Subject: Base-mounted end suction pump for plant rooms

We fit out plant rooms for heating, cooling and pressure boosting. We need an end suction centrifugal pump with its electric motor, delivered as one set on a base. We would take about 300 a year.

Each set must deliver at least 50 m3/h at 24 m head. The system leaves 3 m of net positive suction head at the pump. The water reaches 120 °C and can carry scale up to 8 mm across. Working pressure is 12 bar, with up to 8 bar standing on the suction side, and every pump must be proof tested at 1.5 times working pressure.

Our suction pipe arrives level and ends in a 3 in flange. The discharge pipe rises straight up from a 2 1/2 in flange. Both are ASME B16.1 class 125. Gauges and the casing drain use 1/4 NPT. Any leakage must run to our 3/4 NPT drain pipe, not onto the plinth.

The set stands on a concrete plinth, where we anchor and grout it. It must fit within 1150 mm long, 480 mm wide and 620 mm high, and weigh no more than 200 kg dry, which is the limit of our hoist.

The supply is 460 V, three-phase, 60 Hz, and we provide the starter. Pipes overhead sometimes drip. The pump runs day and night, and nobody is there to adjust or oil it each week. Pump bearings should have a rated life of 60,000 hours.

Our fitters must be able to renew the shaft seal and bearings without breaking a pipe joint. A failed motor must be replaceable from any local supplier's stock. Staff walk past the running set, so fingers must not be able to reach moving parts.

**Design reasoning**

**What the duty asks of the shaft**

I place the best point at 60 m3/h and 27 m, so that 50 m3/h at 24 m is covered with margin. At an assumed 70% efficiency this takes 9810 × 60/3600 × 27 / 0.7 = 6.3 kW. A 10 hp (7460 W) motor covers it; a 7.5 hp one (5.6 kW) would not.

Suction decides the speed. For an ordinary impeller at 50 m3/h I estimate a need of 1.4 m of suction head at 1760 rpm and 3.4 m at 3500 rpm. Only 3 m is available, so a two-pole motor is out, although its impeller would be half the diameter.

At 1760 rpm the torque is 7460 / 184.3 = 40.5 N m. Two other loads size the shaft and bearings:

- Radial thrust at shut-off: 0.2 × 0.32 N/mm2 × 254 × 21 mm = 341 N, taken as 350 N.
- Axial thrust: 8 bar on the 34.9 mm sleeve gives 765 N. I allow 900 N.

**Keeping the pipes in place**

An impeller on the motor's own shaft would make the shortest set. It needs a special motor, which conflicts with replacement from local stock. I therefore give the pump its own shaft and bearings and drive it from a standard NEMA 215T motor. An open drip-proof one, IP22, suits a room with overhead drips.

A casing that opens at the suction end would mean breaking the suction joint for every seal change. This casing opens at the back. Cover, bearing frame, shaft and impeller withdraw toward the motor as one unit.

The impeller's front ring lies 88 mm ahead of the joint, so the unit needs at least that much travel. A spacer coupling could provide it, at the price of about 90 mm more length. I choose the short coupling and a shorter base, and accept that the motor comes off first.

**Impeller and running gaps**

The 254 mm impeller has a tip speed of 23.4 m/s. Its outlet is 12 mm wide, which passes the scale. Six backward-curved vanes are cast between two shrouds.

Rings of 92 mm on both shrouds run in bores of 92.45 mm to limit leakage. Six 6 mm holes relieve the pressure behind the hub. The impeller is phosphor bronze. The front ring runs in a renewable bronze wear ring, so that gap cannot rust shut while the pump stands. The rear one runs directly in the iron cover, which can still rust. The cover needs a bronze ring too, which isn't in the model yet.

**A casing for 12 bar**

The volute is not round, so pressure bends its walls. The round neck is only stretched: 1.2 × 63.5 / (2 × 8) = 4.8 MPa. The iron is therefore 20 mm thick outside the spiral and 8 to 11 mm in the neck, with ribs across the front.

The weak spot is the volute's tongue, where I estimate 100 to 110 MPa at 12 bar. Class 30 iron breaks at 207 MPa, a margin of only about 2, and less during the proof test. A burst would scald people, so the casing is cast in ductile iron 60-40-18, at a higher price: 414 / 110 gives 3.8 at 12 bar, and 2.5 at 18 bar. It yields at 276 MPa, 1.7 times the 165 MPa of the proof test.

The cover enters a 270 mm bore and seals there on an O-ring. At 12 bar the push on it is π/4 × 270² × 1.2 = 69 kN, or 5.7 kN on each of twelve 3/8 in bolts. The spigot is 22 mm long, so it guides the cover before the impeller enters its wear ring.

**Shaft, seal and bearings**

Soft packing must drip and be tightened, which rules it out here. A bought mechanical seal, carbon on ceramic with EPDM bellows, runs on a replaceable stainless steel sleeve.

Stiffness at the seal sizes the shaft. Taken as a plain 30 mm bar, it moves about 0.04 mm there under 350 N, with bearing play on top. The actual shaft is 28 mm under the sleeve and 34 to 35 mm from there through the fixed bearing, less only in the retaining ring's groove, the reliefs at the shoulders and the lead-ins. It is stainless steel 420.

A double-row 3307 bearing takes the axial thrust and a 6206 floats behind it, 99.6 mm away. With 50 N added for the impeller's weight, the 3307 carries 996 N radially and an equivalent load of 0.63 × 996 + 1.24 × 900 = 1743 N. At a cautious rating of 40 kN that gives about 110,000 hours. The 6206 carries 596 N and lasts longer. Both are sealed and greased for life.

**Two shaft heights on one base**

The pump shaft stands 205 mm above its soles, the motor's only 133.35 mm. Two side rails of 101.6 mm channel carry the pump on two flat bars welded between them. Two cross members of 120 mm channel stand 57 mm above them and raise the motor. A cast base would need a large pattern and machining; sawn channel welded in a jig suits 300 a year. The middle stays open for grout.

The welded base is not machined flat. A 3 mm shim pack under each motor foot, 1.2 mm of play each way on the motor bolts and a slotted support foot under the bearing frame take up its errors.

A folded pan lies under the casing and carries a 3/4 NPT outlet.

**Coupling and guard**

A toothed EPDM sleeve between two bought hubs is rated 51 N m against 40.5 N m. The motor's starting peak, about 81 N m, is shared with its own rotor. The sleeve's part of it must be worked out and held against its peak rating; starting is still to be tested. The sleeve tolerates small misalignment and needs no grease. A rolled sheet guard covers it. A plate and a small hood close the guard to within 4 mm of the motor.

A second such plate stands 4 mm behind the bearing frame's nose; without it a finger could reach the pump hub. Both plates are slotted below, so that the guard drops over the shafts. The underside needs closing too, as a hand gets in through the 57 mm between side rails and motor plates. A sheet floor does that, and its folded-up ends stand in the way at the slot and the hood. It is screwed to the motor plates, and slides out sideways once the guard is off, before the pump unit is drawn back.

**How the pieces are made**

At 300 sets a year, casing, cover, bearing frame, bearing cap, impeller and support foot are sand cast, with draft and with stock on the machined faces. The frame's spigot and both bearing seats are cut in one chucking, because they set the impeller's position in its rings. Shaft, sleeve, wear ring and impeller washer are turned. Sheet parts are laser cut, and bent where needed. Motor, coupling, bearings, seals, keys, plugs and fasteners are bought.

**Order of assembly**

1. Weld, drill and paint the base.
2. Press the bearings on the shaft and slide it into the frame. Add cap, slinger and cover.
3. Add sleeve, seal, impeller, washer and bolt, then support foot and pump hub.
4. Bolt this unit into the casing and test at 18 bar.
5. Bolt the pump to the base, fit the coupling sleeve, then place and align the motor.
6. Slide the guard's floor in from the side, screw it down and fit the guard. Anchoring and grouting follow on site.

**Check against the brief**

- 50 m3/h at 24 m: to be tested; designed for 60 m3/h at 27 m.
- Suction head of 3 m: to be tested; estimated need 1.4 m.
- Scale of 8 mm: missed. The impeller outlet is 12 mm wide, but the volute's tongue stands only about 6 mm off the impeller, where a piece could catch. The tongue must be cut back to leave 10 mm, which costs a little efficiency and takes iron from the casing's weak spot. Its new shape and the stress in it still have to be worked out. The model below doesn't have that shape yet, and can't be released without it.
- 12 bar at 120 °C, proof at 18 bar: to be tested on every pump. The margins of 3.8 and 2.5 hold for the tongue as drawn, not for the one cut back to pass the scale. Nor is the shaft seal shown to bear this heat and pressure: its maker must confirm both, and the 18 bar, or another seal be chosen.
- Flanges and ports: met, class 125 with bolt circles of 152.4 mm (3 in) and 139.7 mm (2 1/2 in), and three 1/4 NPT ports.
- Leakage to the drain: met only in part, as about 9 mm of water stays in the pan below the outlet. The outlet must sit lower, or the floor slope to a sump.
- Anchoring and grouting: met, with eight 13 mm holes in the rails and an open middle.
- Size: met, 1041 × 432 × 559 mm within 1150 × 480 × 620 mm.
- Mass: about 170 kg by estimate, under 200 kg; to be weighed.
- Supply and overhead drips: met by the motor chosen, 230/460 V, three-phase, 60 Hz, IP22.
- No weekly attention: met. The motor has two grease nipples for its own longer interval.
- Bearing life of 60,000 hours: met by calculation, about 110,000 hours. How long the sealed-in grease lasts has yet to be calculated.
- Seal and bearings renewed with the pipes in place: met, but the motor must come off and be realigned.
- Motor from local stock: met, NEMA 215T.
- Fingers kept out: met. The widest gap left in the guard, between the bearing frame's nose and the floor's folded end, is 4 + 1.9 + 2 = 7.9 mm. The bearing frame's windows and drip hole are 8 mm wide, the motor's air inlets 9 mm high. A finger takes about 12 mm.

The running gap is tight as well. I estimate the impeller up to 0.18 mm off centre under full radial thrust, in a radial gap of 0.225 mm. With every fit at its loose end it can graze the wear ring, so those diameters must be gauged. Parts within their limits can still touch, so the spigot fits must also be tightened, or the gap widened, before release.

design.py (build123d, millimetres) builds the pieces and their assembly, and ends with product, the parts list, where each made piece names the folder of its shop programs. Part 1 of 3:

FILE: design.py
"""Base-mounted end suction centrifugal pump, 3 x 2 1/2 - 10, with a 10 hp 215T open motor."""

import math
from functools import cache

from build123d import *

# x runs along the shaft toward the suction; x = 0 is the middle of the volute and of the discharge flange.
# Angles round the shaft count from the top in the way of rotation: clockwise, seen from the motor.

# ---- Edges that a hand meets
EDGE_BREAK, ROLLED_R = 0.3, 1  # the chamfer on cut edges; the corners of channel and flat bar as rolled

# ---- Base
BASE_L, BASE_FRONT = 1041, 142
BASE_REAR = BASE_FRONT - BASE_L
RAIL_GAP = 340  # between the backs of the side rails
RAIL_H, RAIL_W, RAIL_WEB, RAIL_TOE = 101.6, 40.2, 4.7, 4.5  # American standard channel C4 x 5.4
FLANGE_SLOPE = 1 / 6
CROSS_H, CROSS_W, CROSS_WEB, CROSS_TOE, CROSS_SLOPE = 120, 55, 7, 6.8, 0.08
RAIL_RADII, CROSS_RADII = (7, 3), (9, 4.5)  # at root and toe
END_W, END_T = 40, 6  # 4 in channel at the pump end
CROSS_X = -388  # back of the cross member under the coupling
ANCHOR_XS = (BASE_REAR + 47, BASE_REAR + 149, BASE_FRONT - 149, BASE_FRONT - 47)
ANCHOR_GAUGE, ANCHOR_HOLE, BEVEL_WASHER_T = 24, 13, 3
ANCHOR_Z = RAIL_TOE + (RAIL_W - ANCHOR_GAUGE) * FLANGE_SLOPE + BEVEL_WASHER_T
BEARER_W, BEARER_T = 50.8, 15.88
PLATE_W, PLATE_T, PLATE_Y, PLATE_FRONT = 76.2, 9.53, 92, -225
PAD_W, PAD_T, PAD_INSET = 50.8, 4.76, 11
SHIM_W, SHIM_T, SHIM_INSET = 32, 3, 6  # a pack under each motor foot takes up the 2 by which the welded base may be off
PAN_L, PAN_W, PAN_H, PAN_T, PAN_X, PAN_CORNER_GAP = 279, 394, 38, 2.66, -10, 0.2
OUTLET_X, OUTLET_Z, OUTLET_D, OUTLET_L, OUTLET_HOLE = 71, 22, 33, 25, 20

# ---- Heights
FOOT_H = 205  # shaft above the casing's soles
AXIS_Z = RAIL_H + PAN_T + FOOT_H
MOTOR_H = 133.35  # NEMA 215T: D
PLATE_Z = AXIS_Z - MOTOR_H - SHIM_T - PAD_T  # top of the motor plates
CROSS_Z = PLATE_Z - PLATE_T - CROSS_H  # underside of the cross members

# ---- Threads: major diameter, pitch, tap drill
M6, M8, M10 = (6, 1, 5), (8, 1.25, 6.8), (10, 1.5, 8.5)
UNC_516, UNC_38 = (7.94, 1.411, 6.6), (9.525, 1.588, 8)  # 5/16-18, 3/8-16
# Pipe threads to ASME B1.20.1 narrow by 1 in 16, from 13.62 and 26.57 at the mouth; their major diameter is given 5 further in
NPT_TAPER, NPT_AT = 1 / 16, 5
NPT_14, NPT_34 = (13.3, 1.411, 11.5), (26.25, 1.814, 23.4)
M6_CLEAR, M8_CLEAR, M10_CLEAR = 6.6, 9, 11
M8_WASHER_T, M10_WASHER_T, LOCK_WASHER_T, MOTOR_WASHER_T = 1.6, 2, 2.4, 2
COVER_BOLT_L, SUPPORT_BOLT_L = 25.4, 22.2

# ---- Casing
SUCTION_X, SUCTION_OD, SUCTION_PCD, SUCTION_BORE, SUCTION_T = 118, 190.5, 152.4, 76.2, 21  # ASME B16.1 class 125, 3 in
DISCHARGE_Z, DISCHARGE_OD, DISCHARGE_PCD, DISCHARGE_BORE, DISCHARGE_T = 250, 177.8, 139.7, 63.5, 20  # class 125, 2 1/2 in
FLANGE_HOLE = 19
DRAFT, STOCK = 1, 3  # stock: what castings carry on faces that are machined
# Pressure bends the volute, but only stretches the round neck. Inner (0 where it is open), outer and front wall
SPIRAL_WALLS = (0, 20, 18, 0.45)
DIFFUSER_WALLS = [(0, 20, 18, 0.6), (4, 20, 18, 0.8), (13, 18, 17, 0.9), (18, 15, 16, 0.6), (15, 11, 12, 0.2), (8, 9, 9, 0), (8, 8, 8, 0)]
JOINT_X, RIM_R, SPIGOT_D, CHAMBER_R = -60, 153, 270, 133
SPIGOT_L = 22  # the cover is centred before the impeller meets the wear ring
COVER_BOLT_R, COVER_BOLT_ANGLES, BOSS_R, BOSS_END = 152, range(15, 360, 30), 12.5, 4
FOOT_L, FOOT_T, FOOT_IN, FOOT_OUT, FOOT_BOLT_X, FOOT_BOLT_Y, FOOT_HOLE = 160, 20, 89, 166, 60, 140, 14
FOOT_SLOPE, FOOT_EDGE = 1 / 52, 2  # the draft of their tops, which stay as cast, and the radius round them
FOOT_SEAT = FOOT_T - FOOT_BOLT_X * FOOT_SLOPE
FOOT_WEB_T, FOOT_WEB_TOP = 13, (18, 66, -108)  # where the web enters the volute: half its length, y, z
FOOT_GUSSET_T, FOOT_GUSSET_TOP = 11, [(139, -104, 8), (118, -90), (72, -120)]  # y, z
DRAIN_R, DRAIN_X, DRAIN_BOSS_R, DRAIN_SUNK = 170, 36, 14.5, 3.5
DRAIN_RISE = 9  # degrees by which its hole rises to the floor of the volute
TOP_PORT_X, TOP_PORT_Y, TOP_PORT_Z = 40, 24, 198
SIDE_PORT_X, SIDE_PORT_Y, PORT_BOSS_R = 83, 72, 12
PLUG_L, PLUG_IN, PORT_MOUTH = 10, 8.6, 14  # a plug is hand tight 5.8 in, and is wrenched two turns more
PORT_THREAD_L, PORT_DEPTHS = 11, (44, 32, 38)  # tapped; drilled for drain, top and side port
SPIRAL_IN, SPIRAL_OUT, SPIRAL_HALF = 116, (156.5, 0.132), (21, 0.026)  # the volute's radii and half width: at the top, and their growth a degree
SPIRAL_ANGLES, SPIRAL_SQUARE = range(1, 290, 18), 0.8  # where its sections stand, and how square they are
SPIRAL_BACKS = (21, 21.5, 22.5, 24, 26, 28.5, 31, 33.5, 35.5, 37, 38)  # how far they reach behind the parting; the last holds up to the neck
# The diffuser from the end of the spiral up to the flange: inner y, z; outer y, z; half width; how square the section is
DIFFUSER = [(90, 74.5, 152, 125, 29, 0.75), (63, 97, 115, 161, 30, 0.7), (32, 119, 80, 183, 32.5, 0.55), (2, 148, 55, 198, 36, 0.3),
            (-25, 179, 44, 212, 38.5, 0.1), (-38, 211, 40, 226, 39.5, 0), (-39, 240, 39, 240, 39, 0)]
TONGUE, TONGUE_R = [(104, 127, -8), (111, 137, -1)], 12  # the waterway's first sections, behind the round tongue: inner and outer radius, x of the front
WATERWAY_BACK = -23  # it reaches so far back at least, so that it takes in the impeller's outlet all round
NECK = [(0, 100), (16, 100), (31, 134, 40), (32, 165, 80), (42, 202, 60)]  # r, z
NECK_GUSSET, NECK_GUSSET_T = [(0, 138), (0, 165), (-25, 219), (-35, 219), (-72, 148, 40), (-95, 118), (-88, 108)], 12  # y, z
NECK_BOSS_AT, NECK_BOSS_R = (0, -40, 213), 7  # a dome at the gusset's tip
RING_RIB_X, RIB_X, RIB_T, RIB_EDGE = 36.5, 37.5, 11.4, 3.5  # crests of the ring rib and the radial ribs; thickness at the parting
# Ring rib, front wall and suction nozzle: x, r
FRONT_WALL = [(-8, 134), (RING_RIB_X, 131, 4), (RING_RIB_X, 121, 4), (25, 119, 5), (31, 59, 12), (62, 58, 6), (70, 49, 6), (SUCTION_X - SUCTION_T, 48, 5)]
# The crests of the ribs, by their angle: x, r
NOSE_RIB = [(-10, 30, 5), (104, 30, 5), (104, 67, 5), (RIB_X, 69, 32)]
RIBS = {
    0: [*NOSE_RIB, (RIB_X, 150, 200), (42, 196, 20), (34, 216, 5), (-34, 216, 5), (-43, 200, 20), (-45, 130, 5)],
    90: [*NOSE_RIB, (RIB_X, 176.5, 32), (-40, 176.5, 34), (-42, 124, 5)],
    180: [*NOSE_RIB, (RIB_X, 142, 60), (30, 170, 4), (-10, 170, 4)],
    270: [*NOSE_RIB, (RIB_X, 201, 32), (-47, 201, 32), (-50, 124, 5)],
    325: [(28, 124, 4), (38.5, 150, 40), (37.5, 206.5, 32), (-47, 206.5, 32), (-50, 124, 5)],
}
ARROW, ARROW_AT, ARROW_X = [(4, -36, 1.5), (4, 0, 2.5), (13, 0, 1.5), (0, 27, 1.5)], (166, 304), 32.5  # half its outline; r, angle; its face
NUMBER_PAD_R, NUMBER_PAD_ANGLES, NUMBER_PAD_W, NUMBER_PAD_X = 101, (196, 206, 216), 18, 30
NECK_BLEND, GUSSET_BLEND, WALL_BLEND, BOSS_BLEND, RIB_BLEND, MARK_BLEND = 8, 7, 5, 4, 3, 2  # each runs over those before it

# ---- Impeller, wear ring and seal
IMPELLER_X = -16  # middle of its outlet, which leaves the casing a front wall of 27
IMPELLER_D, EYE_D, OUTLET_B, SHROUD_T = 254, 80, 12, 4.5
VANES, VANE_T, VANE_START_R, VANE_WRAP, VANE_RADIUS = 6, 4.5, 46, 100, 95
RING_D, RING_PLAY, RING_SEAT_D, RING_PRESS, RING_X, RING_L = 92, 0.45, 100, 0.08, IMPELLER_X + 28, 18
RING_LIMITS, RING_POSITION = (0.071, 0.106), 0.05  # s7 on the wear ring, in an H7 seat; the zone for the axes of the running rings
PULLER_D, PULLER_W = 96, 3  # room behind the wear ring for the claws that draw it out
HUB_BACK, HUB_FRONT, BACK_RING_X, BALANCE_R, BALANCE_HOLE = IMPELLER_X - 32, IMPELLER_X + 12, IMPELLER_X - 26, 32, 6
HUB_NOSE = HUB_BACK - 6  # the hub's nose carries the seal's spring holder, and bears on the sleeve
IMPELLER_WASHER_D, IMPELLER_WASHER_T, IMPELLER_WASHER_HOLE, PILOT_L = 39, 7, 10.5, 1.5
SLEEVE_D, SLEEVE_X = 34.925, -104
SLEEVE_ORING, SLEEVE_GROOVE_D, SLEEVE_GROOVE_W, SLEEVE_GROOVE_AT = (28, 2), 31.1, 2.65, 40  # from its rear end
SEAL_L, SEAT_D, SEAT_T, SEAL_SHEET = 28.6, 50.8, 11.1, 0.8  # 1 3/8 in rubber bellows seal, type 21, with a cup seat
SEAL_X = HUB_BACK - SEAL_L  # where the carbon runs on the ceramic
CERAMIC_R, CUP_T = (18.5, 23), 2
CARBON_R, CARBON_L, CARBON_NOSE_R, CARBON_NOSE_L = (18.2, 23.5), 7, (19, 22), 2
BELLOWS_TAIL_R, BELLOWS_END, BELLOWS_T = 19.7, 19, 1.6
SPRING_AT, SPRING_R, SPRING_WIRE, SPRING_TURNS = 12, 22.4, 3.2, 1.5  # its seat, from the seal face; active turns
HOLDER_COLLAR_L, HOLDER_RIM_L, HOLDER_FLARE, HOLDER_PRESS = 4, 5, 2, 0.06

# ---- Cover and bearing frame
COVER_D, COVER_T = 330, 11
JACK_R, JACK_ANGLES = 148, (90, 270)  # tapped holes for screws that jack the cover out of the casing
COVER_ORING, COVER_GROOVE_D, COVER_GROOVE_W, COVER_GROOVE_AT = (265, 3), 265.3, 4, 9  # on the spigot, from the joint
COVER_FRONT = JOINT_X
COVER_BACK = COVER_FRONT - COVER_T
REGISTER_D, FRAME_FLANGE_T, FRAME_BOLT_R, CORNER_ANGLES = 158, 12, 98, range(45, 360, 90)
FRAME_END, BARREL_END, BARREL_R, NOSE_R, LANTERN_X, LANTERN_R = -293, -264, 51.5, 40.5, -147, 79
LUG_X, LUG_T, LUG_DROP, LUG_BOLT_DROP = -262, 14, 94, 81
NAME_PAD_XS, NAME_PAD_W = (-244, -166), 30  # on top of the barrel
WINDOW_X, WINDOW_SLOT, WINDOW_PITCH, WINDOW_SLOTS, WINDOW_FROM = -111.5, (43, 8), 16, 5, 56  # in the lantern, too narrow for a finger
REGISTER_L, SPIGOT_PLAY, DRIP_X, DRIP_HOLE = 5, 0.08, -95, 8  # the hole is too narrow for a finger
REGISTER_PLAY = 0.03  # H7/h7 on the spigots of cover and frame, which centre the impeller in its rings
COVER_LIMITS, FRAME_LIMITS = (-0.052, 0), (-0.04, 0)  # h7 on each
BLIND_M10, BLIND_38, BLIND_M6 = (21, 26), (17, 21), (12, 15)  # tapped, drilled
FIXED_BEARING, FIXED_FRONT = (35, 80, 34.9, 49.4), -147  # 3307: bore, outside, width, over the inner ring
FIXED_ROWS = (-7.5, 7.5)  # its two rows of balls, from its middle
FREE_BEARING, FREE_X = (30, 62, 16, 40.2), -272  # 6206
CAP_X, CAP_T, CAP_D, CAP_BOLT_R, CAP_ORING = -137, 10, 108, 46.5, (76, 2.5)
CAP_GROOVE_AT, CAP_GROOVE_W, CAP_LIP_AT = -5, 3.4, 7  # from the cap's joint face
FRONT_LIP, REAR_LIP = (34, 52, 8), (28.575, 47.6, 6.35)  # shaft, bore, width
FIXED_CLIP, FREE_CLIP, CLIP_T, CLIP_GROOVE = 33, 28.6, 1.5, 1.6  # grooves to DIN 471
SLINGER_X, SLINGER_D, SLINGER_BORE, SLINGER_T = -112, 62, 32, 3
SHAFT_END, SHAFT_TIP, SHAFT_END_D, SLEEVE_BORE, SHAFT_TIP_D = -362, HUB_FRONT - 2, 28.575, 28, 22
SHAFT_BODY_D, SHAFT_COLLAR_D, CENTRE_HOLE = 37, 44, 6.7
IMPELLER_KEY, IMPELLER_KEY_X = (6, 6, 36, 7.5), IMPELLER_X - 11  # DIN 6885: wide, high, long, floor above the axis
PUMP_KEY, PUMP_KEY_X = (6.35, 6.35, 38, 10.75), -340  # ASME B17.1, 1/4 in square
SUPPORT_T, SUPPORT_L, SUPPORT_PAD_T, SUPPORT_BOLT_X, SUPPORT_BOLT_Y = 14, 40, 10, -245, 106
SUPPORT_HALF, SUPPORT_SOLE_Y, SUPPORT_WEB, SUPPORT_SLOT, SUPPORT_SPOT, SUPPORT_LIFT = 123, 80, 10, 12, 28, 6
ARCH_HALF, ARCH_RISE, ARCH_T = 24, 25, 9  # the crown of the support foot

# ---- Coupling (bought: two flanges 6S and a split sleeve 6JES) and guard
COUPLING_GAP, COUPLING_D, COUPLING_T, BOSS_D, BOSS_L, INNER_BOSS_D, INNER_BOSS_L = 22.2, 101.6, 19.8, 63.5, 13.5, 50, 8
GROOVE_R, GROOVE_DEPTH, TEETH, TOOTH_D, TOOTH_ROOT = (31, 41), 13, (15, 20), 7, 1  # inner, outer
SPLIT_W, SPLIT_ANGLE = 1.5, 10  # of the sleeve, between its teeth
SET_SCREW_X, SET_SCREW_L = COUPLING_T + BOSS_L / 2, 9.5
GUARD_X, GUARD_L, GUARD_T, GUARD_R, GUARD_RISE = -358, 142, 1.9, 61, 19  # 14 gauge sheet, stiff enough to be tumbled
GUARD_SPLAY, GUARD_EDGE_Y, GUARD_BOLT_Y, GUARD_CORNER = 3.5, 122, 106, 20
GUARD_SLOT, GUARD_SLOT_Z, GUARD_SLOT_PITCH = (9, 4), 73, 119
GUARD_CENTRE = AXIS_Z + GUARD_RISE - PLATE_Z  # of the crown, above the feet
GUARD_END_INSET, GUARD_END_GAP = 3, 3  # the plate in the motor end: from the guard's edge, and above its feet
SHAFT_GUARD_X, SHAFT_GUARD_L, SHAFT_GUARD_R = -455, 34, 25  # it begins 4 from the motor's end shield
GUARD_END_XS = (GUARD_X - GUARD_L / 2 + GUARD_END_INSET, FRAME_END - 4 - GUARD_T)  # the second stands 4 behind the bearing frame's nose
FLOOR_L = GUARD_END_XS[1] - 2 - SHAFT_GUARD_X  # from the hood's end to 2 behind the second plate
FLOOR_X = SHAFT_GUARD_X + FLOOR_L / 2
FLOOR_W, FLOOR_FLAP_W, FLOOR_FLAP_H, FLOOR_SCREW_Y = 132, 42, 116, 60  # its flaps fit into the hood, and end below the shafts
GUARD_AXIS = AXIS_Z - PLATE_Z  # the shaft above the guard's feet

# ---- Motor, NEMA 215T
MOTOR_HOLES_X, MOTOR_2F, MOTOR_2E, MOTOR_BA = -630, 177.8, 215.9, 88.9
MOTOR_SHAFT_D, MOTOR_SHAFT_L, MOTOR_KEYSEAT_L = 34.925, 85.7, 61.2
MOTOR_X, SHELL_L, SHELL_R, SHELL_T, MOTOR_FOOT_T = -638, 272, 123, 3.4, 4.8
MOTOR_SHOULDER = MOTOR_HOLES_X + MOTOR_2F / 2 + MOTOR_BA
MOTOR_KEY, MOTOR_KEY_X = (7.94, 7.94, 38.1, 13.04), -389  # ASME B17.1, 5/16 in square; it ends inside the hub
COUPLING_X = (MOTOR_SHOULDER + MOTOR_SHAFT_L + SHAFT_END) / 2
MOTOR_FOOT_L, MOTOR_FOOT_Y, MOTOR_FOOT_HOLE = 204, 121, 10.4
STITCH_AT, STITCH_L, STITCH_PITCH = (68, -102), 70, 116  # the welds of the foot: y, z
VENT_X, VENT, VENT_START, VENT_PITCH, VENTS, VENTS_UNDER_BOX = 99, (49, 5.5), 94, 5.3, 9, 4  # the shell's air outlets; start and pitch in degrees
LOUVRE_R, LOUVRE_H, LOUVRE_PITCH, LOUVRES, LOUVRE_RISE = (54, 85), 9, 14, 12, 1.5  # the shields' air inlets
SPINE_W, SPOKE_W, SPOKE_AT, SPOKE_LEAN = 14, 7, (52, 30), 31  # the bars across them
SHIELD_L, TIE_R, TIE_SEAT, TIE_BOSS_R, TIE_HOLE, NIPPLE_X, NIPPLE_Z = 43, 114, 35, 16, 8.4, 35, 121
KNOCK_LUG_ZS = (-63, -73)
SHIELD_IN, SHIELD_SPIGOT, SHIELD_HOLE, GREASE_X, GREASE_RIB_R, GREASE_HOLE = 39, 5, 36, 36.5, 5, 2.5
BAFFLE_R, BAFFLE_END, BAFFLE_T = (74, 88, 95), -24, 2  # radii of mouth, root and rim
EYE_T, EYE_LEAN, EYE_REACH, EYE_HOLE = 3, 14, 35, 31
MOTOR_BEARING = (35, 80, 21, 49.4)  # 6307
MOTOR_BEARING_X, WAVE_SPRING, WAVES, WAVE_H = 14, (70, 79, 0.6), 4, 2  # the rear bearing's spring: bore, outside, strip; its fitted height
CORE_L, STATOR_BORE, AIR_GAP, ROTOR_BORE, ROTOR_PRESS = 120, 150, 0.5, 44, 0.05
STATOR_SLOTS, STATOR_SLOT, STATOR_SLOT_R, SLOT_MOUTH, COIL_END_L = 36, (21, 7), 87, 3, 48
ROTOR_BARS, ROTOR_BAR, CAGE_R, END_RING, FAN_BLADES, FAN_BLADE, FAN_L = 28, (20, 5), 62, (14, 23), 10, (17, 4), 30
BOX_X, BOX_W, BOX_H, BOX_Y, BOX_DEPTH, BOX_T, LID_SCREWS, BOX_SEAT = -724, 102, 120, 141, 52, 1.5, (86, 104), (84, 96)
LEAD_HOLE, LEAD_HOLE_Z, LEAD_PITCH, BOX_SCREWS, KNOCK_OUT_D = 44, 12, 12, [(-31, -10), (31, -10)], 28  # for 3/4 in conduit
TERMINALS, TERMINAL_PITCH, TERMINAL_DROP, TERMINAL_H, EARTH_AT = 4, 20, 34, 12, (34, 30)  # three phases and earth
RATING_X, RATING_ANGLE, RATING_W, RATING_H, RATING_T, RATING_RIVET_ANGLE = 97, 61, 68, 95, 0.6, 20.5

# ---- Ratings
MOTOR_W, RPM, WORKING_BAR = 7460, 1760, 12
FLOW, HEAD, EFFICIENCY = 60, 27, 0.7  # m3/h and m at the best point: the vanes end at 24 degrees and run at 23.4 m/s
RADIAL_THRUST, AXIAL_THRUST = 350, 900  # N: at shut-off, and from the highest suction pressure on the shaft's end
OMEGA = RPM * math.pi / 30
TORQUE = round(MOTOR_W / OMEGA, 1)
PUMP_TORQUE = round(9810 * FLOW / 3600 * HEAD / EFFICIENCY / OMEGA, 1)

ON_FLOOR = (Align.CENTER, Align.CENTER, Align.MIN)
HANGING = (Align.CENTER, Align.CENTER, Align.MAX)


# ======== Sketches and features that several pieces use

def polar(r, angle):
    """y and z at radius r from the shaft."""
    return -r * math.sin(math.radians(angle)), r * math.cos(math.radians(angle))


def outline(corners, plane=Plane.XY):
    """A closed sketch through corners (u, v) or (u, v, radius)."""
    with BuildSketch(plane) as sketch:
        Polygon(*[corner[:2] for corner in corners], align=None)
        for radius in sorted({corner[2] for corner in corners if corner[2:]}):
            rounded = [corner[:2] for corner in corners if radius in corner[2:]]
            fillet(sketch.vertices().filter_by(lambda vertex: any(math.dist(at, (vertex.X, vertex.Y)) < 0.001 for at in rounded)), radius)
    return sketch.sketch


def both_sides(corners):
    """The corners of one half, followed by their mirror image across u = 0."""
    return [*corners, *[(-u, *rest) for u, *rest in reversed(corners) if u]]


def turned(outside, inside):
    """The half section of a round piece on the z axis; both lists of corners (r, z) start at the same end."""
    return outline([*outside, *reversed(inside)], Plane.XZ)


def round_shaft(corners):
    """The half section between corners (x, r) and the shaft's axis."""
    return outline([(corners[0][0], 0), *corners, (corners[-1][0], 0)])


def facing(at, way):
    """A place whose z points the given way."""
    return Plane(at, x_dir=(0, 0, 1) if way[0] else (1, 0, 0), z_dir=way).location


def tapped(thread, depth, drilled):
    """The room of a tapped hole that goes down from z = 0, with the drill's point."""
    major, _, core = thread
    with BuildPart() as hole:
        revolve(outline([(0, 1), (major / 2, 1), (major / 2, -depth), (core / 2, -depth), (core / 2, -drilled), (0, -drilled - 0.3 * core)], Plane.XZ))
    return hole.part


def pipe_thread(thread, start, end):
    """The cone of a taper thread between two depths under the mouth of its port, which lies on z = 0."""
    wide, narrow = ((thread[0] + (NPT_AT - depth) * NPT_TAPER) / 2 for depth in (start, end))
    with BuildPart() as cone:
        revolve(outline([(0, -start), (wide, -start), (narrow, -end), (0, -end)], Plane.XZ))
    return cone.part


def pipe_port(drilled):
    """The room of a 1/4 NPT port that goes down from z = 0."""
    core, mouth = NPT_14[2] / 2, PORT_MOUTH / 2
    with BuildPart() as port:
        revolve(outline([(0, 2 * DRAIN_SUNK), (mouth, 2 * DRAIN_SUNK), (mouth, 0), (core, core - mouth), (core, -drilled), (0, -drilled - 0.6 * core)], Plane.XZ))
        add(pipe_thread(NPT_14, 0, PORT_THREAD_L))
    return port.part


def boss(radius, length, edge=2.5, heel=()):
    """A cast boss with its face on z = 0."""
    with BuildPart() as piece:
        revolve(outline([(0, 0), (radius, 0, edge), (radius + 0.025 * length, -length, *heel), (0, -length)], Plane.XZ))
    return piece.part


def gusset(corners, thick):
    """A cast web on z = 0 with rounded edges."""
    with BuildPart() as web:
        extrude(outline(corners), thick / 2, both=True)
        fillet(web.edges().filter_by(Plane.XY), 3)
    return web.part


def ring(bore, outside, length):
    with BuildPart() as piece:
        Cylinder(outside / 2, length, align=ON_FLOOR)
        Hole(bore / 2)
    return piece.part


def key(wide, high, long, floor):
    """A parallel key with round ends, lying in its seat on top of a shaft along x."""
    with BuildPart() as piece:
        with BuildSketch(Plane.XY.offset(floor)):
            SlotOverall(long, wide)
        extrude(amount=high)
    return piece.part


def keyway_top(key_size):
    """How far a hub's keyway reaches from the axis."""
    _, high, _, floor = key_size
    return floor + high + 0.3


# ======== Base

def channel(high, wide, web, toe, slope, root_r, toe_r):
    """The corners of a rolled channel with tapered flanges; its back lies on u = 0."""
    root = toe + (wide - web) * slope
    flange = [(0, 0, ROLLED_R), (wide, 0, ROLLED_R), (wide, toe, toe_r), (web, root, root_r)]
    return [*flange, *[(u, high - v, radius) for u, v, radius in reversed(flange)]]


RAIL_SECTION = channel(RAIL_H, RAIL_W, RAIL_WEB, RAIL_TOE, FLANGE_SLOPE, *RAIL_RADII)
CROSS_SECTION = channel(CROSS_H, CROSS_W, CROSS_WEB, CROSS_TOE, CROSS_SLOPE, *CROSS_RADII)
BASE_MID = BASE_FRONT - BASE_L / 2
MOTOR_BOLT_XS = (MOTOR_HOLES_X - MOTOR_2F / 2, MOTOR_HOLES_X + MOTOR_2F / 2)
PLATE_HOLES = [*[(x, MOTOR_2E / 2, M8) for x in MOTOR_BOLT_XS], (GUARD_X, GUARD_BOLT_Y, M8), (FLOOR_X, FLOOR_SCREW_Y, M6), (SUPPORT_BOLT_X, SUPPORT_BOLT_Y, UNC_38)]


def make_side_rail():
    with BuildPart() as rail:
        extrude(outline(RAIL_SECTION, Plane.YZ), BASE_L / 2, both=True)
        chamfer(rail.edges().filter_by(Plane.YZ), EDGE_BREAK)
        with Locations(*[(x - BASE_MID, ANCHOR_GAUGE) for x in ANCHOR_XS]):
            Cylinder(ANCHOR_HOLE / 2, 15, align=ON_FLOOR, mode=Mode.SUBTRACT)
    return rail.part


def make_end_member():
    """Lying on its back."""
    half = RAIL_H / 2
    with BuildPart() as member:
        extrude(outline(both_sides([(half, 0), (half, END_W), (half - END_T, END_W), (half - END_T, END_T)]), Plane.YZ), RAIL_GAP / 2, both=True)
    return member.part


def make_cross_member():
    """Its ends are chamfered where they stand above the side rails, and square where they are welded."""
    section = outline(CROSS_SECTION, Plane.YZ).face()
    with BuildPart() as member:
        extrude(section, RAIL_GAP / 2, both=True)
        chamfer(member.edges().filter_by(Plane.YZ), EDGE_BREAK)
        extrude(section.split(Plane.XY.offset(RAIL_H - CROSS_Z), Keep.BOTTOM), RAIL_GAP / 2, both=True)
    return member.part


def make_pump_bearer():
    """A flat bar under the pan that takes the casing's foot bolts"""
    with BuildPart() as bearer:
        Box(BEARER_W, RAIL_GAP, BEARER_T)
        with GridLocations(0, 2 * FOOT_BOLT_Y, 1, 2):
            Hole(M10[0] / 2)
    return bearer.part


def make_motor_plate():
    """Tapped for the motor, the guard and the support foot; turned over, it serves the other side.
    On its M8 bolts the motor shifts 1.2 each way, to line up the shafts."""
    with BuildPart() as plate:
        Box(PLATE_FRONT - BASE_REAR, PLATE_W, PLATE_T, align=(Align.MIN, Align.CENTER, Align.CENTER))
        fillet(plate.edges().filter_by(Axis.X), ROLLED_R)
        chamfer(plate.edges().filter_by(Plane.YZ), EDGE_BREAK)
        for x, y, thread in PLATE_HOLES:
            with Locations((x - BASE_REAR, y - PLATE_Y)):
                Hole(thread[0] / 2)
    return plate.part


def make_motor_pad():
    with BuildPart() as pad:
        with BuildSketch():
            with Locations((-PAD_INSET, -PAD_INSET)):
                RectangleRounded(PAD_W, PAD_W, 1.5)
            Circle(M10_CLEAR / 2, mode=Mode.SUBTRACT)
        extrude(amount=PAD_T)
    return pad.part


def make_drain_pan():
    """Four sides folded up, inside radius one thickness; the corners are welded tight."""
    t = PAN_T

    def trough(width, plane):
        return outline(both_sides([(width / 2, 0, 2 * t), (width / 2, PAN_H), (width / 2 - t, PAN_H), (width / 2 - t, t, t)]), plane)

    with BuildPart() as pan:
        extrude(trough(PAN_W, Plane.YZ), PAN_L / 2 - 2 * t, both=True)
        extrude(trough(PAN_L, Plane.XZ), PAN_W / 2 - 2 * t, both=True)
        with BuildSketch(Plane.XY.offset(2 * t)):
            with GridLocations(0, PAN_W - t, 1, 2):
                Rectangle(PAN_L - t, t)
            with GridLocations(PAN_L - t, 0, 2, 1):
                Rectangle(t, PAN_W - 2 * (t + PAN_CORNER_GAP))
        extrude(amount=PAN_H - 2 * t)
        chamfer(pan.edges().group_by(Axis.Z)[-1].filter_by(lambda edge: edge.length > 2 * t), EDGE_BREAK)
        with Locations((-PAN_X, 0)), GridLocations(2 * FOOT_BOLT_X, 2 * FOOT_BOLT_Y, 2, 2):
            Hole(M10_CLEAR / 2)
        with Locations(facing((OUTLET_X - PAN_X, PAN_W / 2, OUTLET_Z), (0, 1, 0))):
            Hole(OUTLET_HOLE / 2, 2 * t)
    return pan.part


def make_pan_outlet():
    """A bought half coupling, 3/4 NPT."""
    with BuildPart() as outlet:
        Cylinder(OUTLET_D / 2, OUTLET_L, align=ON_FLOOR)
        chamfer(outlet.edges().sort_by(Axis.Z)[-1], 1)
        with Locations((0, 0, OUTLET_L)):
            add(pipe_thread(NPT_34, 0, OUTLET_L), mode=Mode.SUBTRACT)
    return outlet.part


# ======== Casing

def spiral(angle):
    """The volute's outside at that angle, as a row of DIFFUSER."""
    outer, half = (start + growth * angle for start, growth in (SPIRAL_OUT, SPIRAL_HALF))
    return (*polar(SPIRAL_IN, angle), *polar(outer, angle), half, SPIRAL_SQUARE)


VOLUTE = [*[spiral(angle) for angle in SPIRAL_ANGLES], *DIFFUSER]
VOLUTE_BACKS = [*SPIRAL_BACKS, *[max(half, SPIRAL_BACKS[-1]) for *_, half, _ in VOLUTE[len(SPIRAL_BACKS):]]]


def halved(rows):
    """The rows with one more midway between each two, on a smooth curve."""
    def beyond(a, b, c):
        return tuple(3 * p - 3 * q + r for p, q, r in zip(a, b, c))

    long = [beyond(*rows[:3]), *rows, beyond(*rows[:-4:-1])]
    middles = [tuple((9 * (b + c) - a - d) / 16 for a, b, c, d in zip(*long[k:k + 4])) for k in range(len(rows) - 1)]
    return [row for pair in zip(rows, middles) for row in pair] + rows[-1:]


def wetted(y0, z0, y1, z1, half, inner_wall, outer_wall, front_wall, square):
    """The waterway's section inside a section of the volute, as a row of a duct."""
    _, dy, dz = Vector(0, y1 - y0, z1 - z0).normalized()
    front = half - front_wall
    back = min(-front, WATERWAY_BACK)
    reach = (front - back) / 2
    return (y0 + inner_wall * dy, z0 + inner_wall * dz, y1 - outer_wall * dy, z1 - outer_wall * dz, reach, square, reach, back + reach)


def duct(rows):
    """A loft through rounded sections, which reach so far to the front and the back of x."""
    sections = []
    for y0, z0, y1, z1, front, square, back, x in halved(rows):
        middle, reach = Vector(x, (y0 + y1) / 2, (z0 + z1) / 2), Vector(0, y1 - y0, z1 - z0) / 2
        points = []
        for step in range(0, 360, 15):
            c, s = math.cos(math.radians(step)), math.sin(math.radians(step))
            swell = 1 + square * ((abs(c) ** 5 + abs(s) ** 5) ** -0.2 - 1)
            points.append(middle + (Vector((front if s > 0 else back) * s, 0, 0) - reach * c) * swell)
        sections.append(Wire([Edge.make_spline(points, periodic=True, parameters=list(range(len(points) + 1)))]))
    return Solid.make_loft(sections)


def rib(angle, crest):
    """A rib with rounded edges, thinner away from the parting at x = 0."""
    half, tip = RIB_T / 2, RIB_T / 2 - SUCTION_X * math.tan(math.radians(DRAFT))
    with BuildPart() as plate:
        extrude(outline(crest), RIB_T, both=True)
        with BuildSketch(Plane.XZ):
            with BuildLine():
                for side in (-1, 1):
                    Bezier((-SUCTION_X, side * tip), (0, side * half), (SUCTION_X, side * tip), weights=[1, 10, 1])
                    Line((side * SUCTION_X, -tip), (side * SUCTION_X, tip))
            make_face()
        extrude(amount=DISCHARGE_Z, both=True, mode=Mode.INTERSECT)
        fillet(plate.edges(Select.NEW), RIB_EDGE)
    return plate.part.rotate(Axis.X, angle + 90)


def casing_rim():
    """The rim with a boss for each cover bolt, along z toward the joint; the bosses end round, just past the parting."""
    with BuildPart() as rim:
        with BuildSketch() as lobes:
            Circle(RIM_R)
            with PolarLocations(COVER_BOLT_R, len(COVER_BOLT_ANGLES)), Locations(Rot(0, 0, 180)):
                Circle(BOSS_R)
            fillet(lobes.vertices(), 14)
        extrude(amount=BOSS_END - JOINT_X, taper=DRAFT)
        fillet(rim.faces().sort_by(Axis.Z)[0].edges(), BOSS_END + 1)
    return rim.part


def side_port_boss():
    """Its face lies on z = 0; it runs on into the suction flange."""
    with BuildPart() as pad:
        with BuildSketch():
            SlotCenterPoint((PORT_BOSS_R * 0.75, 0), (0, 0), 2 * PORT_BOSS_R)
        extrude(amount=SUCTION_BORE / 2 - SIDE_PORT_Y)
        fillet(pad.edges().group_by(Axis.Z)[-1], 2.5)
    return pad.part


FOOT_PLAN = both_sides([(0, FOOT_IN), (FOOT_L / 2, FOOT_IN + 1.5, 4), (FOOT_L / 2, FOOT_OUT - 1.5, 8), (0, FOOT_OUT)])


def casing_foot():
    """The foot on the +y side: a sole, a leaning web and a gusset on the parting."""
    sole, top, end, thick = -FOOT_H, FOOT_T - FOOT_H, FOOT_L / 2, FOOT_WEB_T / 2

    def web_section(half, y, z):
        thin = thick - half * math.tan(math.radians(DRAFT))
        return outline(both_sides([(0, y - thick), (half, y - thin, 3.5), (half, y + thin, 3.5), (0, y + thick)]), Plane.XY.offset(z))

    with BuildPart() as foot:
        loft([web_section(end - 1.5, FOOT_IN + FOOT_WEB_T, top - 3), web_section(*FOOT_WEB_TOP)], ruled=True)
        add(Plane.YZ * gusset([(FOOT_IN + 18, top - 8), (FOOT_OUT - 4, top - 8), (FOOT_OUT - 4, top + 12, 20), *FOOT_GUSSET_TOP], FOOT_GUSSET_T))
        fillet(foot.edges(Select.NEW).sort_by(SortBy.LENGTH)[-2:], 4)
        extrude(outline(both_sides([(end + 8, sole), (end + 8, top - (end + 8) * FOOT_SLOPE), (0, top, 500)]), Plane.XZ), FOOT_OUT + 8, both=True)
        fillet(foot.edges(Select.NEW), 3)
        with BuildSketch(Plane.XY.offset(sole)):
            Rectangle(2 * FOOT_L, 3 * FOOT_OUT)
            add(outline(FOOT_PLAN), mode=Mode.SUBTRACT)
        extrude(amount=FOOT_T + 1, mode=Mode.SUBTRACT)
        fillet(foot.edges(Select.NEW).filter_by_position(Axis.Z, top - FOOT_T / 4, top), FOOT_EDGE)
    return foot.part


SUCTION_BACK, DISCHARGE_BACK = SUCTION_X - SUCTION_T, DISCHARGE_Z - DISCHARGE_T
# The casing's turned faces: r, z on the discharge flange; x, r on the others
DISCHARGE_FLANGE = [(43, DISCHARGE_BACK, 9), (DISCHARGE_OD / 2, DISCHARGE_BACK, 2), (DISCHARGE_OD / 2, DISCHARGE_Z - 1), (DISCHARGE_OD / 2 - 1, DISCHARGE_Z)]
SUCTION_FLANGE = [(SUCTION_BACK, SUCTION_OD / 2 - 1.5), (SUCTION_BACK + 1.5, SUCTION_OD / 2), (SUCTION_X - 1, SUCTION_OD / 2), (SUCTION_X, SUCTION_OD / 2 - 1)]
# The chamfers at the mouths of both bores, from within to beyond the face
SUCTION_CHAMFER = [(SUCTION_X + way, SUCTION_BORE / 2 + EDGE_BREAK + way) for way in (-1, 1)]
DISCHARGE_CHAMFER = [(DISCHARGE_BORE / 2 + EDGE_BREAK + way, DISCHARGE_Z + way) for way in (-1, 1)]
SPIGOT_BORE = [(JOINT_X, SPIGOT_D / 2 + 1), (JOINT_X + 3, SPIGOT_D / 2), (JOINT_X + SPIGOT_L + 3, SPIGOT_D / 2), (JOINT_X + SPIGOT_L + 7, CHAMBER_R - 1)]
WEAR_RING_SEAT = [(RING_X - 10, RING_SEAT_D / 2 + 2), (RING_X - 5, RING_SEAT_D / 2), (RING_X + RING_L, RING_SEAT_D / 2), (RING_X + RING_L, PULLER_D / 2),
                  (RING_X + RING_L + PULLER_W, PULLER_D / 2)]
# The impeller's chamber and the suction as cast: x, r
CHAMBER = [(JOINT_X, CHAMBER_R), (IMPELLER_X + 13, CHAMBER_R, 8), (IMPELLER_X + 19.5, RING_SEAT_D / 2 - STOCK, 6),
           (RING_X + RING_L - STOCK, RING_SEAT_D / 2 - STOCK, 3), (RING_X + RING_L - STOCK, EYE_D / 2), (72, SUCTION_BORE / 2), (SUCTION_X, SUCTION_BORE / 2)]
DISCHARGE_MOUTH = [(0, DISCHARGE_BACK + 1), (28, DISCHARGE_BACK + 1), (DISCHARGE_BORE / 2, DISCHARGE_BACK + 7), (DISCHARGE_BORE / 2, DISCHARGE_Z), (0, DISCHARGE_Z)]  # r, z


@cache
def casing_body():
    """The outside of the casting, solid. It parts at x = 0."""
    foot = casing_foot()
    with BuildPart() as body:
        # Volute, neck with its gusset, and discharge flange
        add(duct([(*row, back, 0) for row, back in zip(VOLUTE, VOLUTE_BACKS)]))
        revolve(outline([*NECK, *DISCHARGE_FLANGE, (0, DISCHARGE_Z)], Plane.XZ.rotated((0, 0, -90))))
        fillet(body.edges(Select.NEW), NECK_BLEND)
        add(Plane.YZ * gusset(NECK_GUSSET, NECK_GUSSET_T))
        fillet(body.edges(Select.NEW), GUSSET_BLEND)
        # Front wall with the suction flange, and the rim for the cover
        revolve(round_shaft([*FRONT_WALL, *SUCTION_FLANGE]), Axis.X)
        fillet(body.edges(Select.NEW).filter_by(lambda edge: edge.center().X > 0), WALL_BLEND)
        with Locations(facing((BOSS_END, 0, 0), (-1, 0, 0)) * Rot(0, 0, COVER_BOLT_ANGLES[0])):
            add(casing_rim())
        fillet(body.edges(Select.NEW), WALL_BLEND)
        # Bosses of the drain and the two gauge ports
        add([place * pad for place, pad in zip(PORT_BOSSES, (boss(DRAIN_BOSS_R, DRAIN_X + 6, heel=[5]), boss(PORT_BOSS_R, 24), side_port_boss()))])
        fillet(body.edges(Select.NEW), BOSS_BLEND)
        # Feet and ribs
        add([foot, foot.mirror(Plane.XZ), *[rib(angle, crest) for angle, crest in RIBS.items()]])
        fillet(body.edges(Select.NEW).sort_by(Axis.Z), RIB_BLEND)
        # Dome on the neck, arrow for the way of rotation, and the pad for the pattern number
        with Locations(facing(NECK_BOSS_AT, (0, -1, 0))):
            Sphere(NECK_BOSS_R)
        fillet(body.edges(Select.NEW), MARK_BLEND)
        with BuildSketch(Plane.YZ):
            with Locations(Location(polar(*ARROW_AT), ARROW_AT[1] + 88)):
                add(outline(both_sides(ARROW)))
        extrude(amount=ARROW_X)
        fillet(body.edges(Select.NEW), MARK_BLEND)
        with BuildSketch(Plane.YZ):
            SlotArc(Edge.make_three_point_arc(*[polar(NUMBER_PAD_R, angle) for angle in NUMBER_PAD_ANGLES]), NUMBER_PAD_W)
        extrude(amount=NUMBER_PAD_X)
        fillet(body.edges(Select.NEW), MARK_BLEND)
    return body.part


@cache
def waterway():
    """What the core leaves free: suction, impeller chamber, volute and diffuser"""
    lead_in = [wetted(*polar(inner, angle), *polar(outer, angle), front, 0, 0, 0, SPIRAL_WALLS[-1]) for angle, (inner, outer, front) in zip(SPIRAL_ANGLES, TONGUE)]
    volute = [wetted(*row[:-1], *walls) for row, walls in zip(VOLUTE, [SPIRAL_WALLS] * len(SPIRAL_ANGLES) + DIFFUSER_WALLS)]
    with BuildPart() as water:
        revolve(round_shaft(CHAMBER), Axis.X)
        add(duct([*lead_in, *volute[len(TONGUE):]]))
        fillet(water.edges(Select.NEW), TONGUE_R)
        revolve(outline(DISCHARGE_MOUTH, Plane.XZ))
    return water.part


PORT_BOSSES = [facing((DRAIN_X, 0, -DRAIN_R), (1, 0, 0)) * Rot(0, 0, 180), facing((TOP_PORT_X, TOP_PORT_Y, TOP_PORT_Z), (1, 0, 0)),
               facing((SIDE_PORT_X, SIDE_PORT_Y, 0), (0, 1, 0))]
PORTS = [PORT_BOSSES[0] * Rot(0, DRAIN_RISE, 0) * Pos(0, 0, -DRAIN_SUNK), *PORT_BOSSES[1:]]  # where their threads begin


def make_casing():
    with BuildPart() as machined:
        revolve(round_shaft(SPIGOT_BORE), Axis.X)
        revolve(round_shaft(WEAR_RING_SEAT), Axis.X)
        revolve(round_shaft(SUCTION_CHAMFER), Axis.X)
        revolve(turned(DISCHARGE_CHAMFER, [(0, z) for _, z in DISCHARGE_CHAMFER]))
        with Locations(*[facing((JOINT_X, *polar(COVER_BOLT_R, angle)), (-1, 0, 0)) for angle in COVER_BOLT_ANGLES]):
            add(tapped(UNC_38, *BLIND_38))
        add([place * Rot(0, 0, 180) * pipe_port(depth) for place, depth in zip(PORTS, PORT_DEPTHS)])
        for face, circle, thick in ((Plane.YZ.offset(SUCTION_X), SUCTION_PCD, SUCTION_T), (Plane.XY.offset(DISCHARGE_Z), DISCHARGE_PCD, DISCHARGE_T)):
            with Locations(face), PolarLocations(circle / 2, len(CORNER_ANGLES), CORNER_ANGLES[0]):
                CounterSinkHole(FLANGE_HOLE / 2, FLANGE_HOLE / 2 + EDGE_BREAK, thick + 1, 90, mode=Mode.ADD)
        with Locations((0, 0, -FOOT_H)), GridLocations(2 * FOOT_BOLT_X, 2 * FOOT_BOLT_Y, 2, 2):
            Cylinder(FOOT_HOLE / 2, FOOT_T, align=ON_FLOOR)
    with BuildPart() as casing:
        add(casing_body())
        add(waterway(), mode=Mode.SUBTRACT)
        add(machined, mode=Mode.SUBTRACT)
    return casing.part


RING_BORE_R, RING_OUTER_R = (RING_D + RING_PLAY) / 2, (RING_SEAT_D + RING_PRESS) / 2
RING_FREE_R = RING_BORE_R + RING_PRESS / 2  # the wear ring's bore closes as it is pressed in
WEAR_RING_OUTSIDE = [(RING_OUTER_R - 0.7, RING_L), (RING_OUTER_R, RING_L - 2), (RING_OUTER_R, 0)]
WEAR_RING_INSIDE = [(RING_FREE_R + 0.3, RING_L), (RING_FREE_R, RING_L - 0.3), (RING_FREE_R, 1), (RING_FREE_R + 1, 0)]


def make_wear_ring():
    """Pressed into the casing, where the pump's pressure keeps it on its shoulder"""
    with BuildPart() as wear_ring:
        revolve(turned(WEAR_RING_OUTSIDE, WEAR_RING_INSIDE))
    return wear_ring.part


# ======== Rotating unit

IMPELLER_R, EYE_X = IMPELLER_D / 2, RING_X + RING_L - 2
PASSAGE_BACK = IMPELLER_X - OUTLET_B / 2
RIM_BACK, RIM_FRONT = PASSAGE_BACK - SHROUD_T, PASSAGE_BACK + OUTLET_B + SHROUD_T
# The impeller's outside: x, r. Both shrouds and their running rings are turned; the hollow round the hub stays as cast
HUB_SPIGOT = [(HUB_NOSE, SLEEVE_D / 2 - 0.4), (HUB_NOSE + 1.5, SLEEVE_D / 2), (HUB_BACK, SLEEVE_D / 2, 0.5)]
HUB_HOLLOW = [(HUB_BACK, 24), (RIM_BACK - 1, 25, 3), (RIM_BACK - 1, 38.5, 3), (BACK_RING_X, 39.5)]
BACK_SHROUD = [(BACK_RING_X, RING_D / 2 - 0.5), (BACK_RING_X + 1, RING_D / 2), (RIM_BACK, RING_D / 2, 3), (RIM_BACK, IMPELLER_R - 0.5), (RIM_BACK + 0.5, IMPELLER_R)]
FRONT_SHROUD = [(EYE_X, RING_D / 2 - 0.5), (EYE_X - 1, RING_D / 2), (IMPELLER_X + 17, RING_D / 2, 8), (RIM_FRONT, IMPELLER_R - 0.5), (RIM_FRONT - 0.5, IMPELLER_R)]
IMPELLER_BORE = [(HUB_NOSE, SHAFT_TIP_D / 2 + 0.5), (HUB_NOSE + 0.5, SHAFT_TIP_D / 2), (HUB_FRONT - 0.5, SHAFT_TIP_D / 2), (HUB_FRONT, SHAFT_TIP_D / 2 + 0.5)]


def passage_front(r):
    """Where the front shroud's inner face lies: the passages widen from the rim toward the eye."""
    return PASSAGE_BACK + OUTLET_B + 0.075 * (IMPELLER_R - r)


def impeller_passages(stock=0, prints=14):
    """The core: from the eye to the rim, between vanes that curve back from the way of rotation"""
    rim, eye, nose = IMPELLER_R + prints, EYE_X + prints, HUB_FRONT + stock
    with BuildPart() as passages:
        revolve(round_shaft([(nose, 20 - stock / 6), (PASSAGE_BACK, 23, 14), (PASSAGE_BACK, rim), (passage_front(rim), rim),
                             (passage_front(EYE_D / 2), EYE_D / 2, 12), (eye, EYE_D / 2)]), Axis.X)
        with BuildSketch(Plane.YZ.offset(IMPELLER_X - OUTLET_B)):
            with BuildLine(mode=Mode.PRIVATE) as camber:
                RadiusArc(polar(VANE_START_R, 0), polar(IMPELLER_R + 5, -VANE_WRAP), VANE_RADIUS)
            with PolarLocations(0, VANES):
                SlotArc(camber.edge(), VANE_T)
        extrude(amount=40, mode=Mode.SUBTRACT)
        fillet(passages.edges(Select.NEW), 2)
    return passages.part


def make_impeller():
    with BuildPart() as impeller:
        revolve(outline([*HUB_SPIGOT, *HUB_HOLLOW, *BACK_SHROUD, *reversed(FRONT_SHROUD), (EYE_X, SHAFT_TIP_D), *reversed(IMPELLER_BORE)]), Axis.X)
        add(impeller_passages(), mode=Mode.SUBTRACT)
        with BuildSketch(Plane.YZ):
            Rectangle(IMPELLER_KEY[0], keyway_top(IMPELLER_KEY), align=(Align.CENTER, Align.MIN))
            with PolarLocations(BALANCE_R, VANES):
                Circle(BALANCE_HOLE / 2)
        extrude(amount=-HUB_NOSE, both=True, mode=Mode.SUBTRACT)
    return impeller.part


PILOT_R = (SHAFT_TIP_D - 0.2) / 2

WASHER_OUTSIDE = [(PILOT_R - 0.3, -PILOT_L), (PILOT_R, 0.3 - PILOT_L), (PILOT_R, 0), (IMPELLER_WASHER_D / 2, 0),
                  (IMPELLER_WASHER_D / 2, IMPELLER_WASHER_T - 3), (15, IMPELLER_WASHER_T)]


def make_impeller_washer():
    """Its pilot enters the impeller's bore. The bolt clamps washer, hub and sleeve on the shaft's shoulder, metal to metal"""
    with BuildPart() as washer:
        revolve(turned(WASHER_OUTSIDE, [(0, -PILOT_L), (0, IMPELLER_WASHER_T)]))
        Hole(IMPELLER_WASHER_HOLE / 2)
    return washer.part


FIXED_X = FIXED_FRONT - FIXED_BEARING[2]
FREE_FRONT = FREE_X + FREE_BEARING[2]
# The ground seats: from, to, diameter. Those of the bearings are k5, that of the lip seal h9, the others g6
SHAFT_SEATS = {
    "coupling": (SHAFT_END, FREE_X - 6, SHAFT_END_D - 0.02),
    "free bearing": (FREE_X - 6, FREE_FRONT, FREE_BEARING[0] + 0.01),
    "fixed bearing": (FIXED_X, FIXED_FRONT + 6.5, FIXED_BEARING[0] + 0.01),
    "lip seal": (FIXED_FRONT + 6.5, SLEEVE_X, FRONT_LIP[0]),
    "sleeve": (SLEEVE_X, HUB_NOSE - 3, SLEEVE_BORE - 0.02),
    "impeller": (HUB_NOSE - 3, SHAFT_TIP, SHAFT_TIP_D - 0.02),
}
CLIP_GROOVES = [(FREE_X - CLIP_GROOVE, FREE_CLIP), (FIXED_FRONT, FIXED_CLIP)]  # rear flank, diameter
KEYSEATS = [(PUMP_KEY_X, PUMP_KEY), (IMPELLER_KEY_X, IMPELLER_KEY)]
CENTRE_DEPTH = CENTRE_HOLE / 2 / math.tan(math.radians(30))


def shaft_outline(stock=0):
    """Corners from the coupling to the impeller. Each seat has a lead-in, and a relief DIN 509 E0.6 x 0.3 at its shoulder."""
    rear, front = [], []
    for start, end, d in SHAFT_SEATS.values():
        shoulder, tip, way = (end, start, -1) if end < FIXED_X else (start, end, 1)
        r = d / 2
        seat = [(shoulder, r - 0.3, 0.6), (shoulder + way * 1.3, r - 0.3), (shoulder + way * (2.5 + 4 * stock), r + stock),
                (tip - way * (0.6 + 4 * stock), r + stock), (tip, r - 0.15)]
        if d < FREE_BEARING[0] or d == FRONT_LIP[0]:
            seat[-2:] = [(tip - way * (2 + 2.5 * stock), r + stock), (tip, r - 0.8)]
        (front if way > 0 else rear).extend(seat[::way])
    body, collar = SHAFT_BODY_D / 2, SHAFT_COLLAR_D / 2
    return [*rear, (FREE_FRONT, body - 0.3), (FREE_FRONT + 0.3, body), (FIXED_X - 16, body, 5), (FIXED_X - 10, collar),
            (FIXED_X - 0.3, collar), (FIXED_X, collar - 0.3), *front]


def make_shaft():
    with BuildPart() as shaft:
        revolve(round_shaft(shaft_outline()), Axis.X)
        for x, d in CLIP_GROOVES:
            with Locations(Plane.YZ.offset(x)):
                add(ring(d, SHAFT_COLLAR_D, CLIP_GROOVE), mode=Mode.SUBTRACT)
        for x, size in KEYSEATS:
            with Locations((x, 0, 0)):
                add(key(*size), mode=Mode.SUBTRACT)
        with Locations(Plane.YZ.offset(SHAFT_TIP)):
            add(tapped(M10, *BLIND_M10), mode=Mode.SUBTRACT)
        with Locations(Plane.YZ.offset(SHAFT_END)):
            Cone(CENTRE_HOLE / 2, 0, CENTRE_DEPTH, align=ON_FLOOR, mode=Mode.SUBTRACT)
    return shaft.part


SLEEVE_L = HUB_NOSE - SLEEVE_X
SLEEVE_OUTSIDE = [(SLEEVE_D / 2 - 0.4, SLEEVE_L), (SLEEVE_D / 2, SLEEVE_L - 1.5), (SLEEVE_D / 2, 0.3), (SLEEVE_D / 2 - 0.3, 0)]
SLEEVE_INSIDE = [(SLEEVE_BORE / 2 + 0.2, SLEEVE_L), (SLEEVE_BORE / 2, SLEEVE_L - 0.2), (SLEEVE_BORE / 2, 0.4), (SLEEVE_BORE / 2 + 0.4, 0)]


def make_shaft_sleeve():
    """Clamped between the shaft's shoulder and the impeller, with an O-ring in its bore; the seal goes on over its lead-in"""
    with BuildPart() as sleeve:
        revolve(turned(SLEEVE_OUTSIDE, SLEEVE_INSIDE))
        with Locations((0, 0, SLEEVE_GROOVE_AT)):
            Cylinder(SLEEVE_GROOVE_D / 2, SLEEVE_GROOVE_W, mode=Mode.SUBTRACT)
    return sleeve.part


COVER_FACE, COVER_FLOOR, COVER_NOSE, COVER_RIB_X, COVER_RIB_T = IMPELLER_X - 15, IMPELLER_X - 27, SEAL_X - SEAT_T - 7, -64, 11
COVER_RIB_ANGLES, COVER_RIB_R, COVER_RIB_L = range(0, 360, 45), 42, 84
FRAME_SEAT_IN, FRAME_SEAT_OUT, FRAME_SEAT_LOBE = 74.5, 89, 13.5  # radii
COVER_SPIGOT_R, COVER_SKIRT_R, COVER_DISH_R, COVER_THROAT_R = (SPIGOT_D - REGISTER_PLAY) / 2, 130.5, 123, 19
# The cover's turned faces and its seal chamber: x, r. All but the rim
COVER_FLANGE = [(COVER_BACK, COVER_D / 2 - 1.5), (COVER_BACK + 1.5, COVER_D / 2), (COVER_FRONT - 0.5, COVER_D / 2), (COVER_FRONT, COVER_D / 2 - 0.5),
                (COVER_FRONT, COVER_SPIGOT_R), (COVER_FRONT + SPIGOT_L, COVER_SPIGOT_R), (COVER_FACE, COVER_SKIRT_R, 3)]
COVER_GROOVE = [(COVER_FRONT + COVER_GROOVE_AT + u, r) for u, r in both_sides([(COVER_GROOVE_W / 2, SPIGOT_D / 2 + 1), (COVER_GROOVE_W / 2, COVER_GROOVE_D / 2)])]
BACK_RING_BORE = [(COVER_FACE, RING_BORE_R + 1), (COVER_FACE - 1, RING_BORE_R), (BACK_RING_X - 3, RING_BORE_R)]
SEAL_CHAMBER = [(BACK_RING_X - 3, 42.5), (SEAL_X - 1, 34, 4)]
SEAT_BORE = [(SEAL_X - 1, SEAT_D / 2 + 0.9), (SEAL_X - 2.5, SEAT_D / 2), (SEAL_X - SEAT_T, SEAT_D / 2), (SEAL_X - SEAT_T, COVER_THROAT_R), (COVER_NOSE, COVER_THROAT_R)]
REGISTER = [(COVER_BACK, REGISTER_D / 2 + 0.7), (COVER_BACK + 0.7, REGISTER_D / 2), (COVER_BACK + REGISTER_L + 1, REGISTER_D / 2),
            (COVER_BACK + REGISTER_L + 1, 70), (COVER_BACK, 70)]
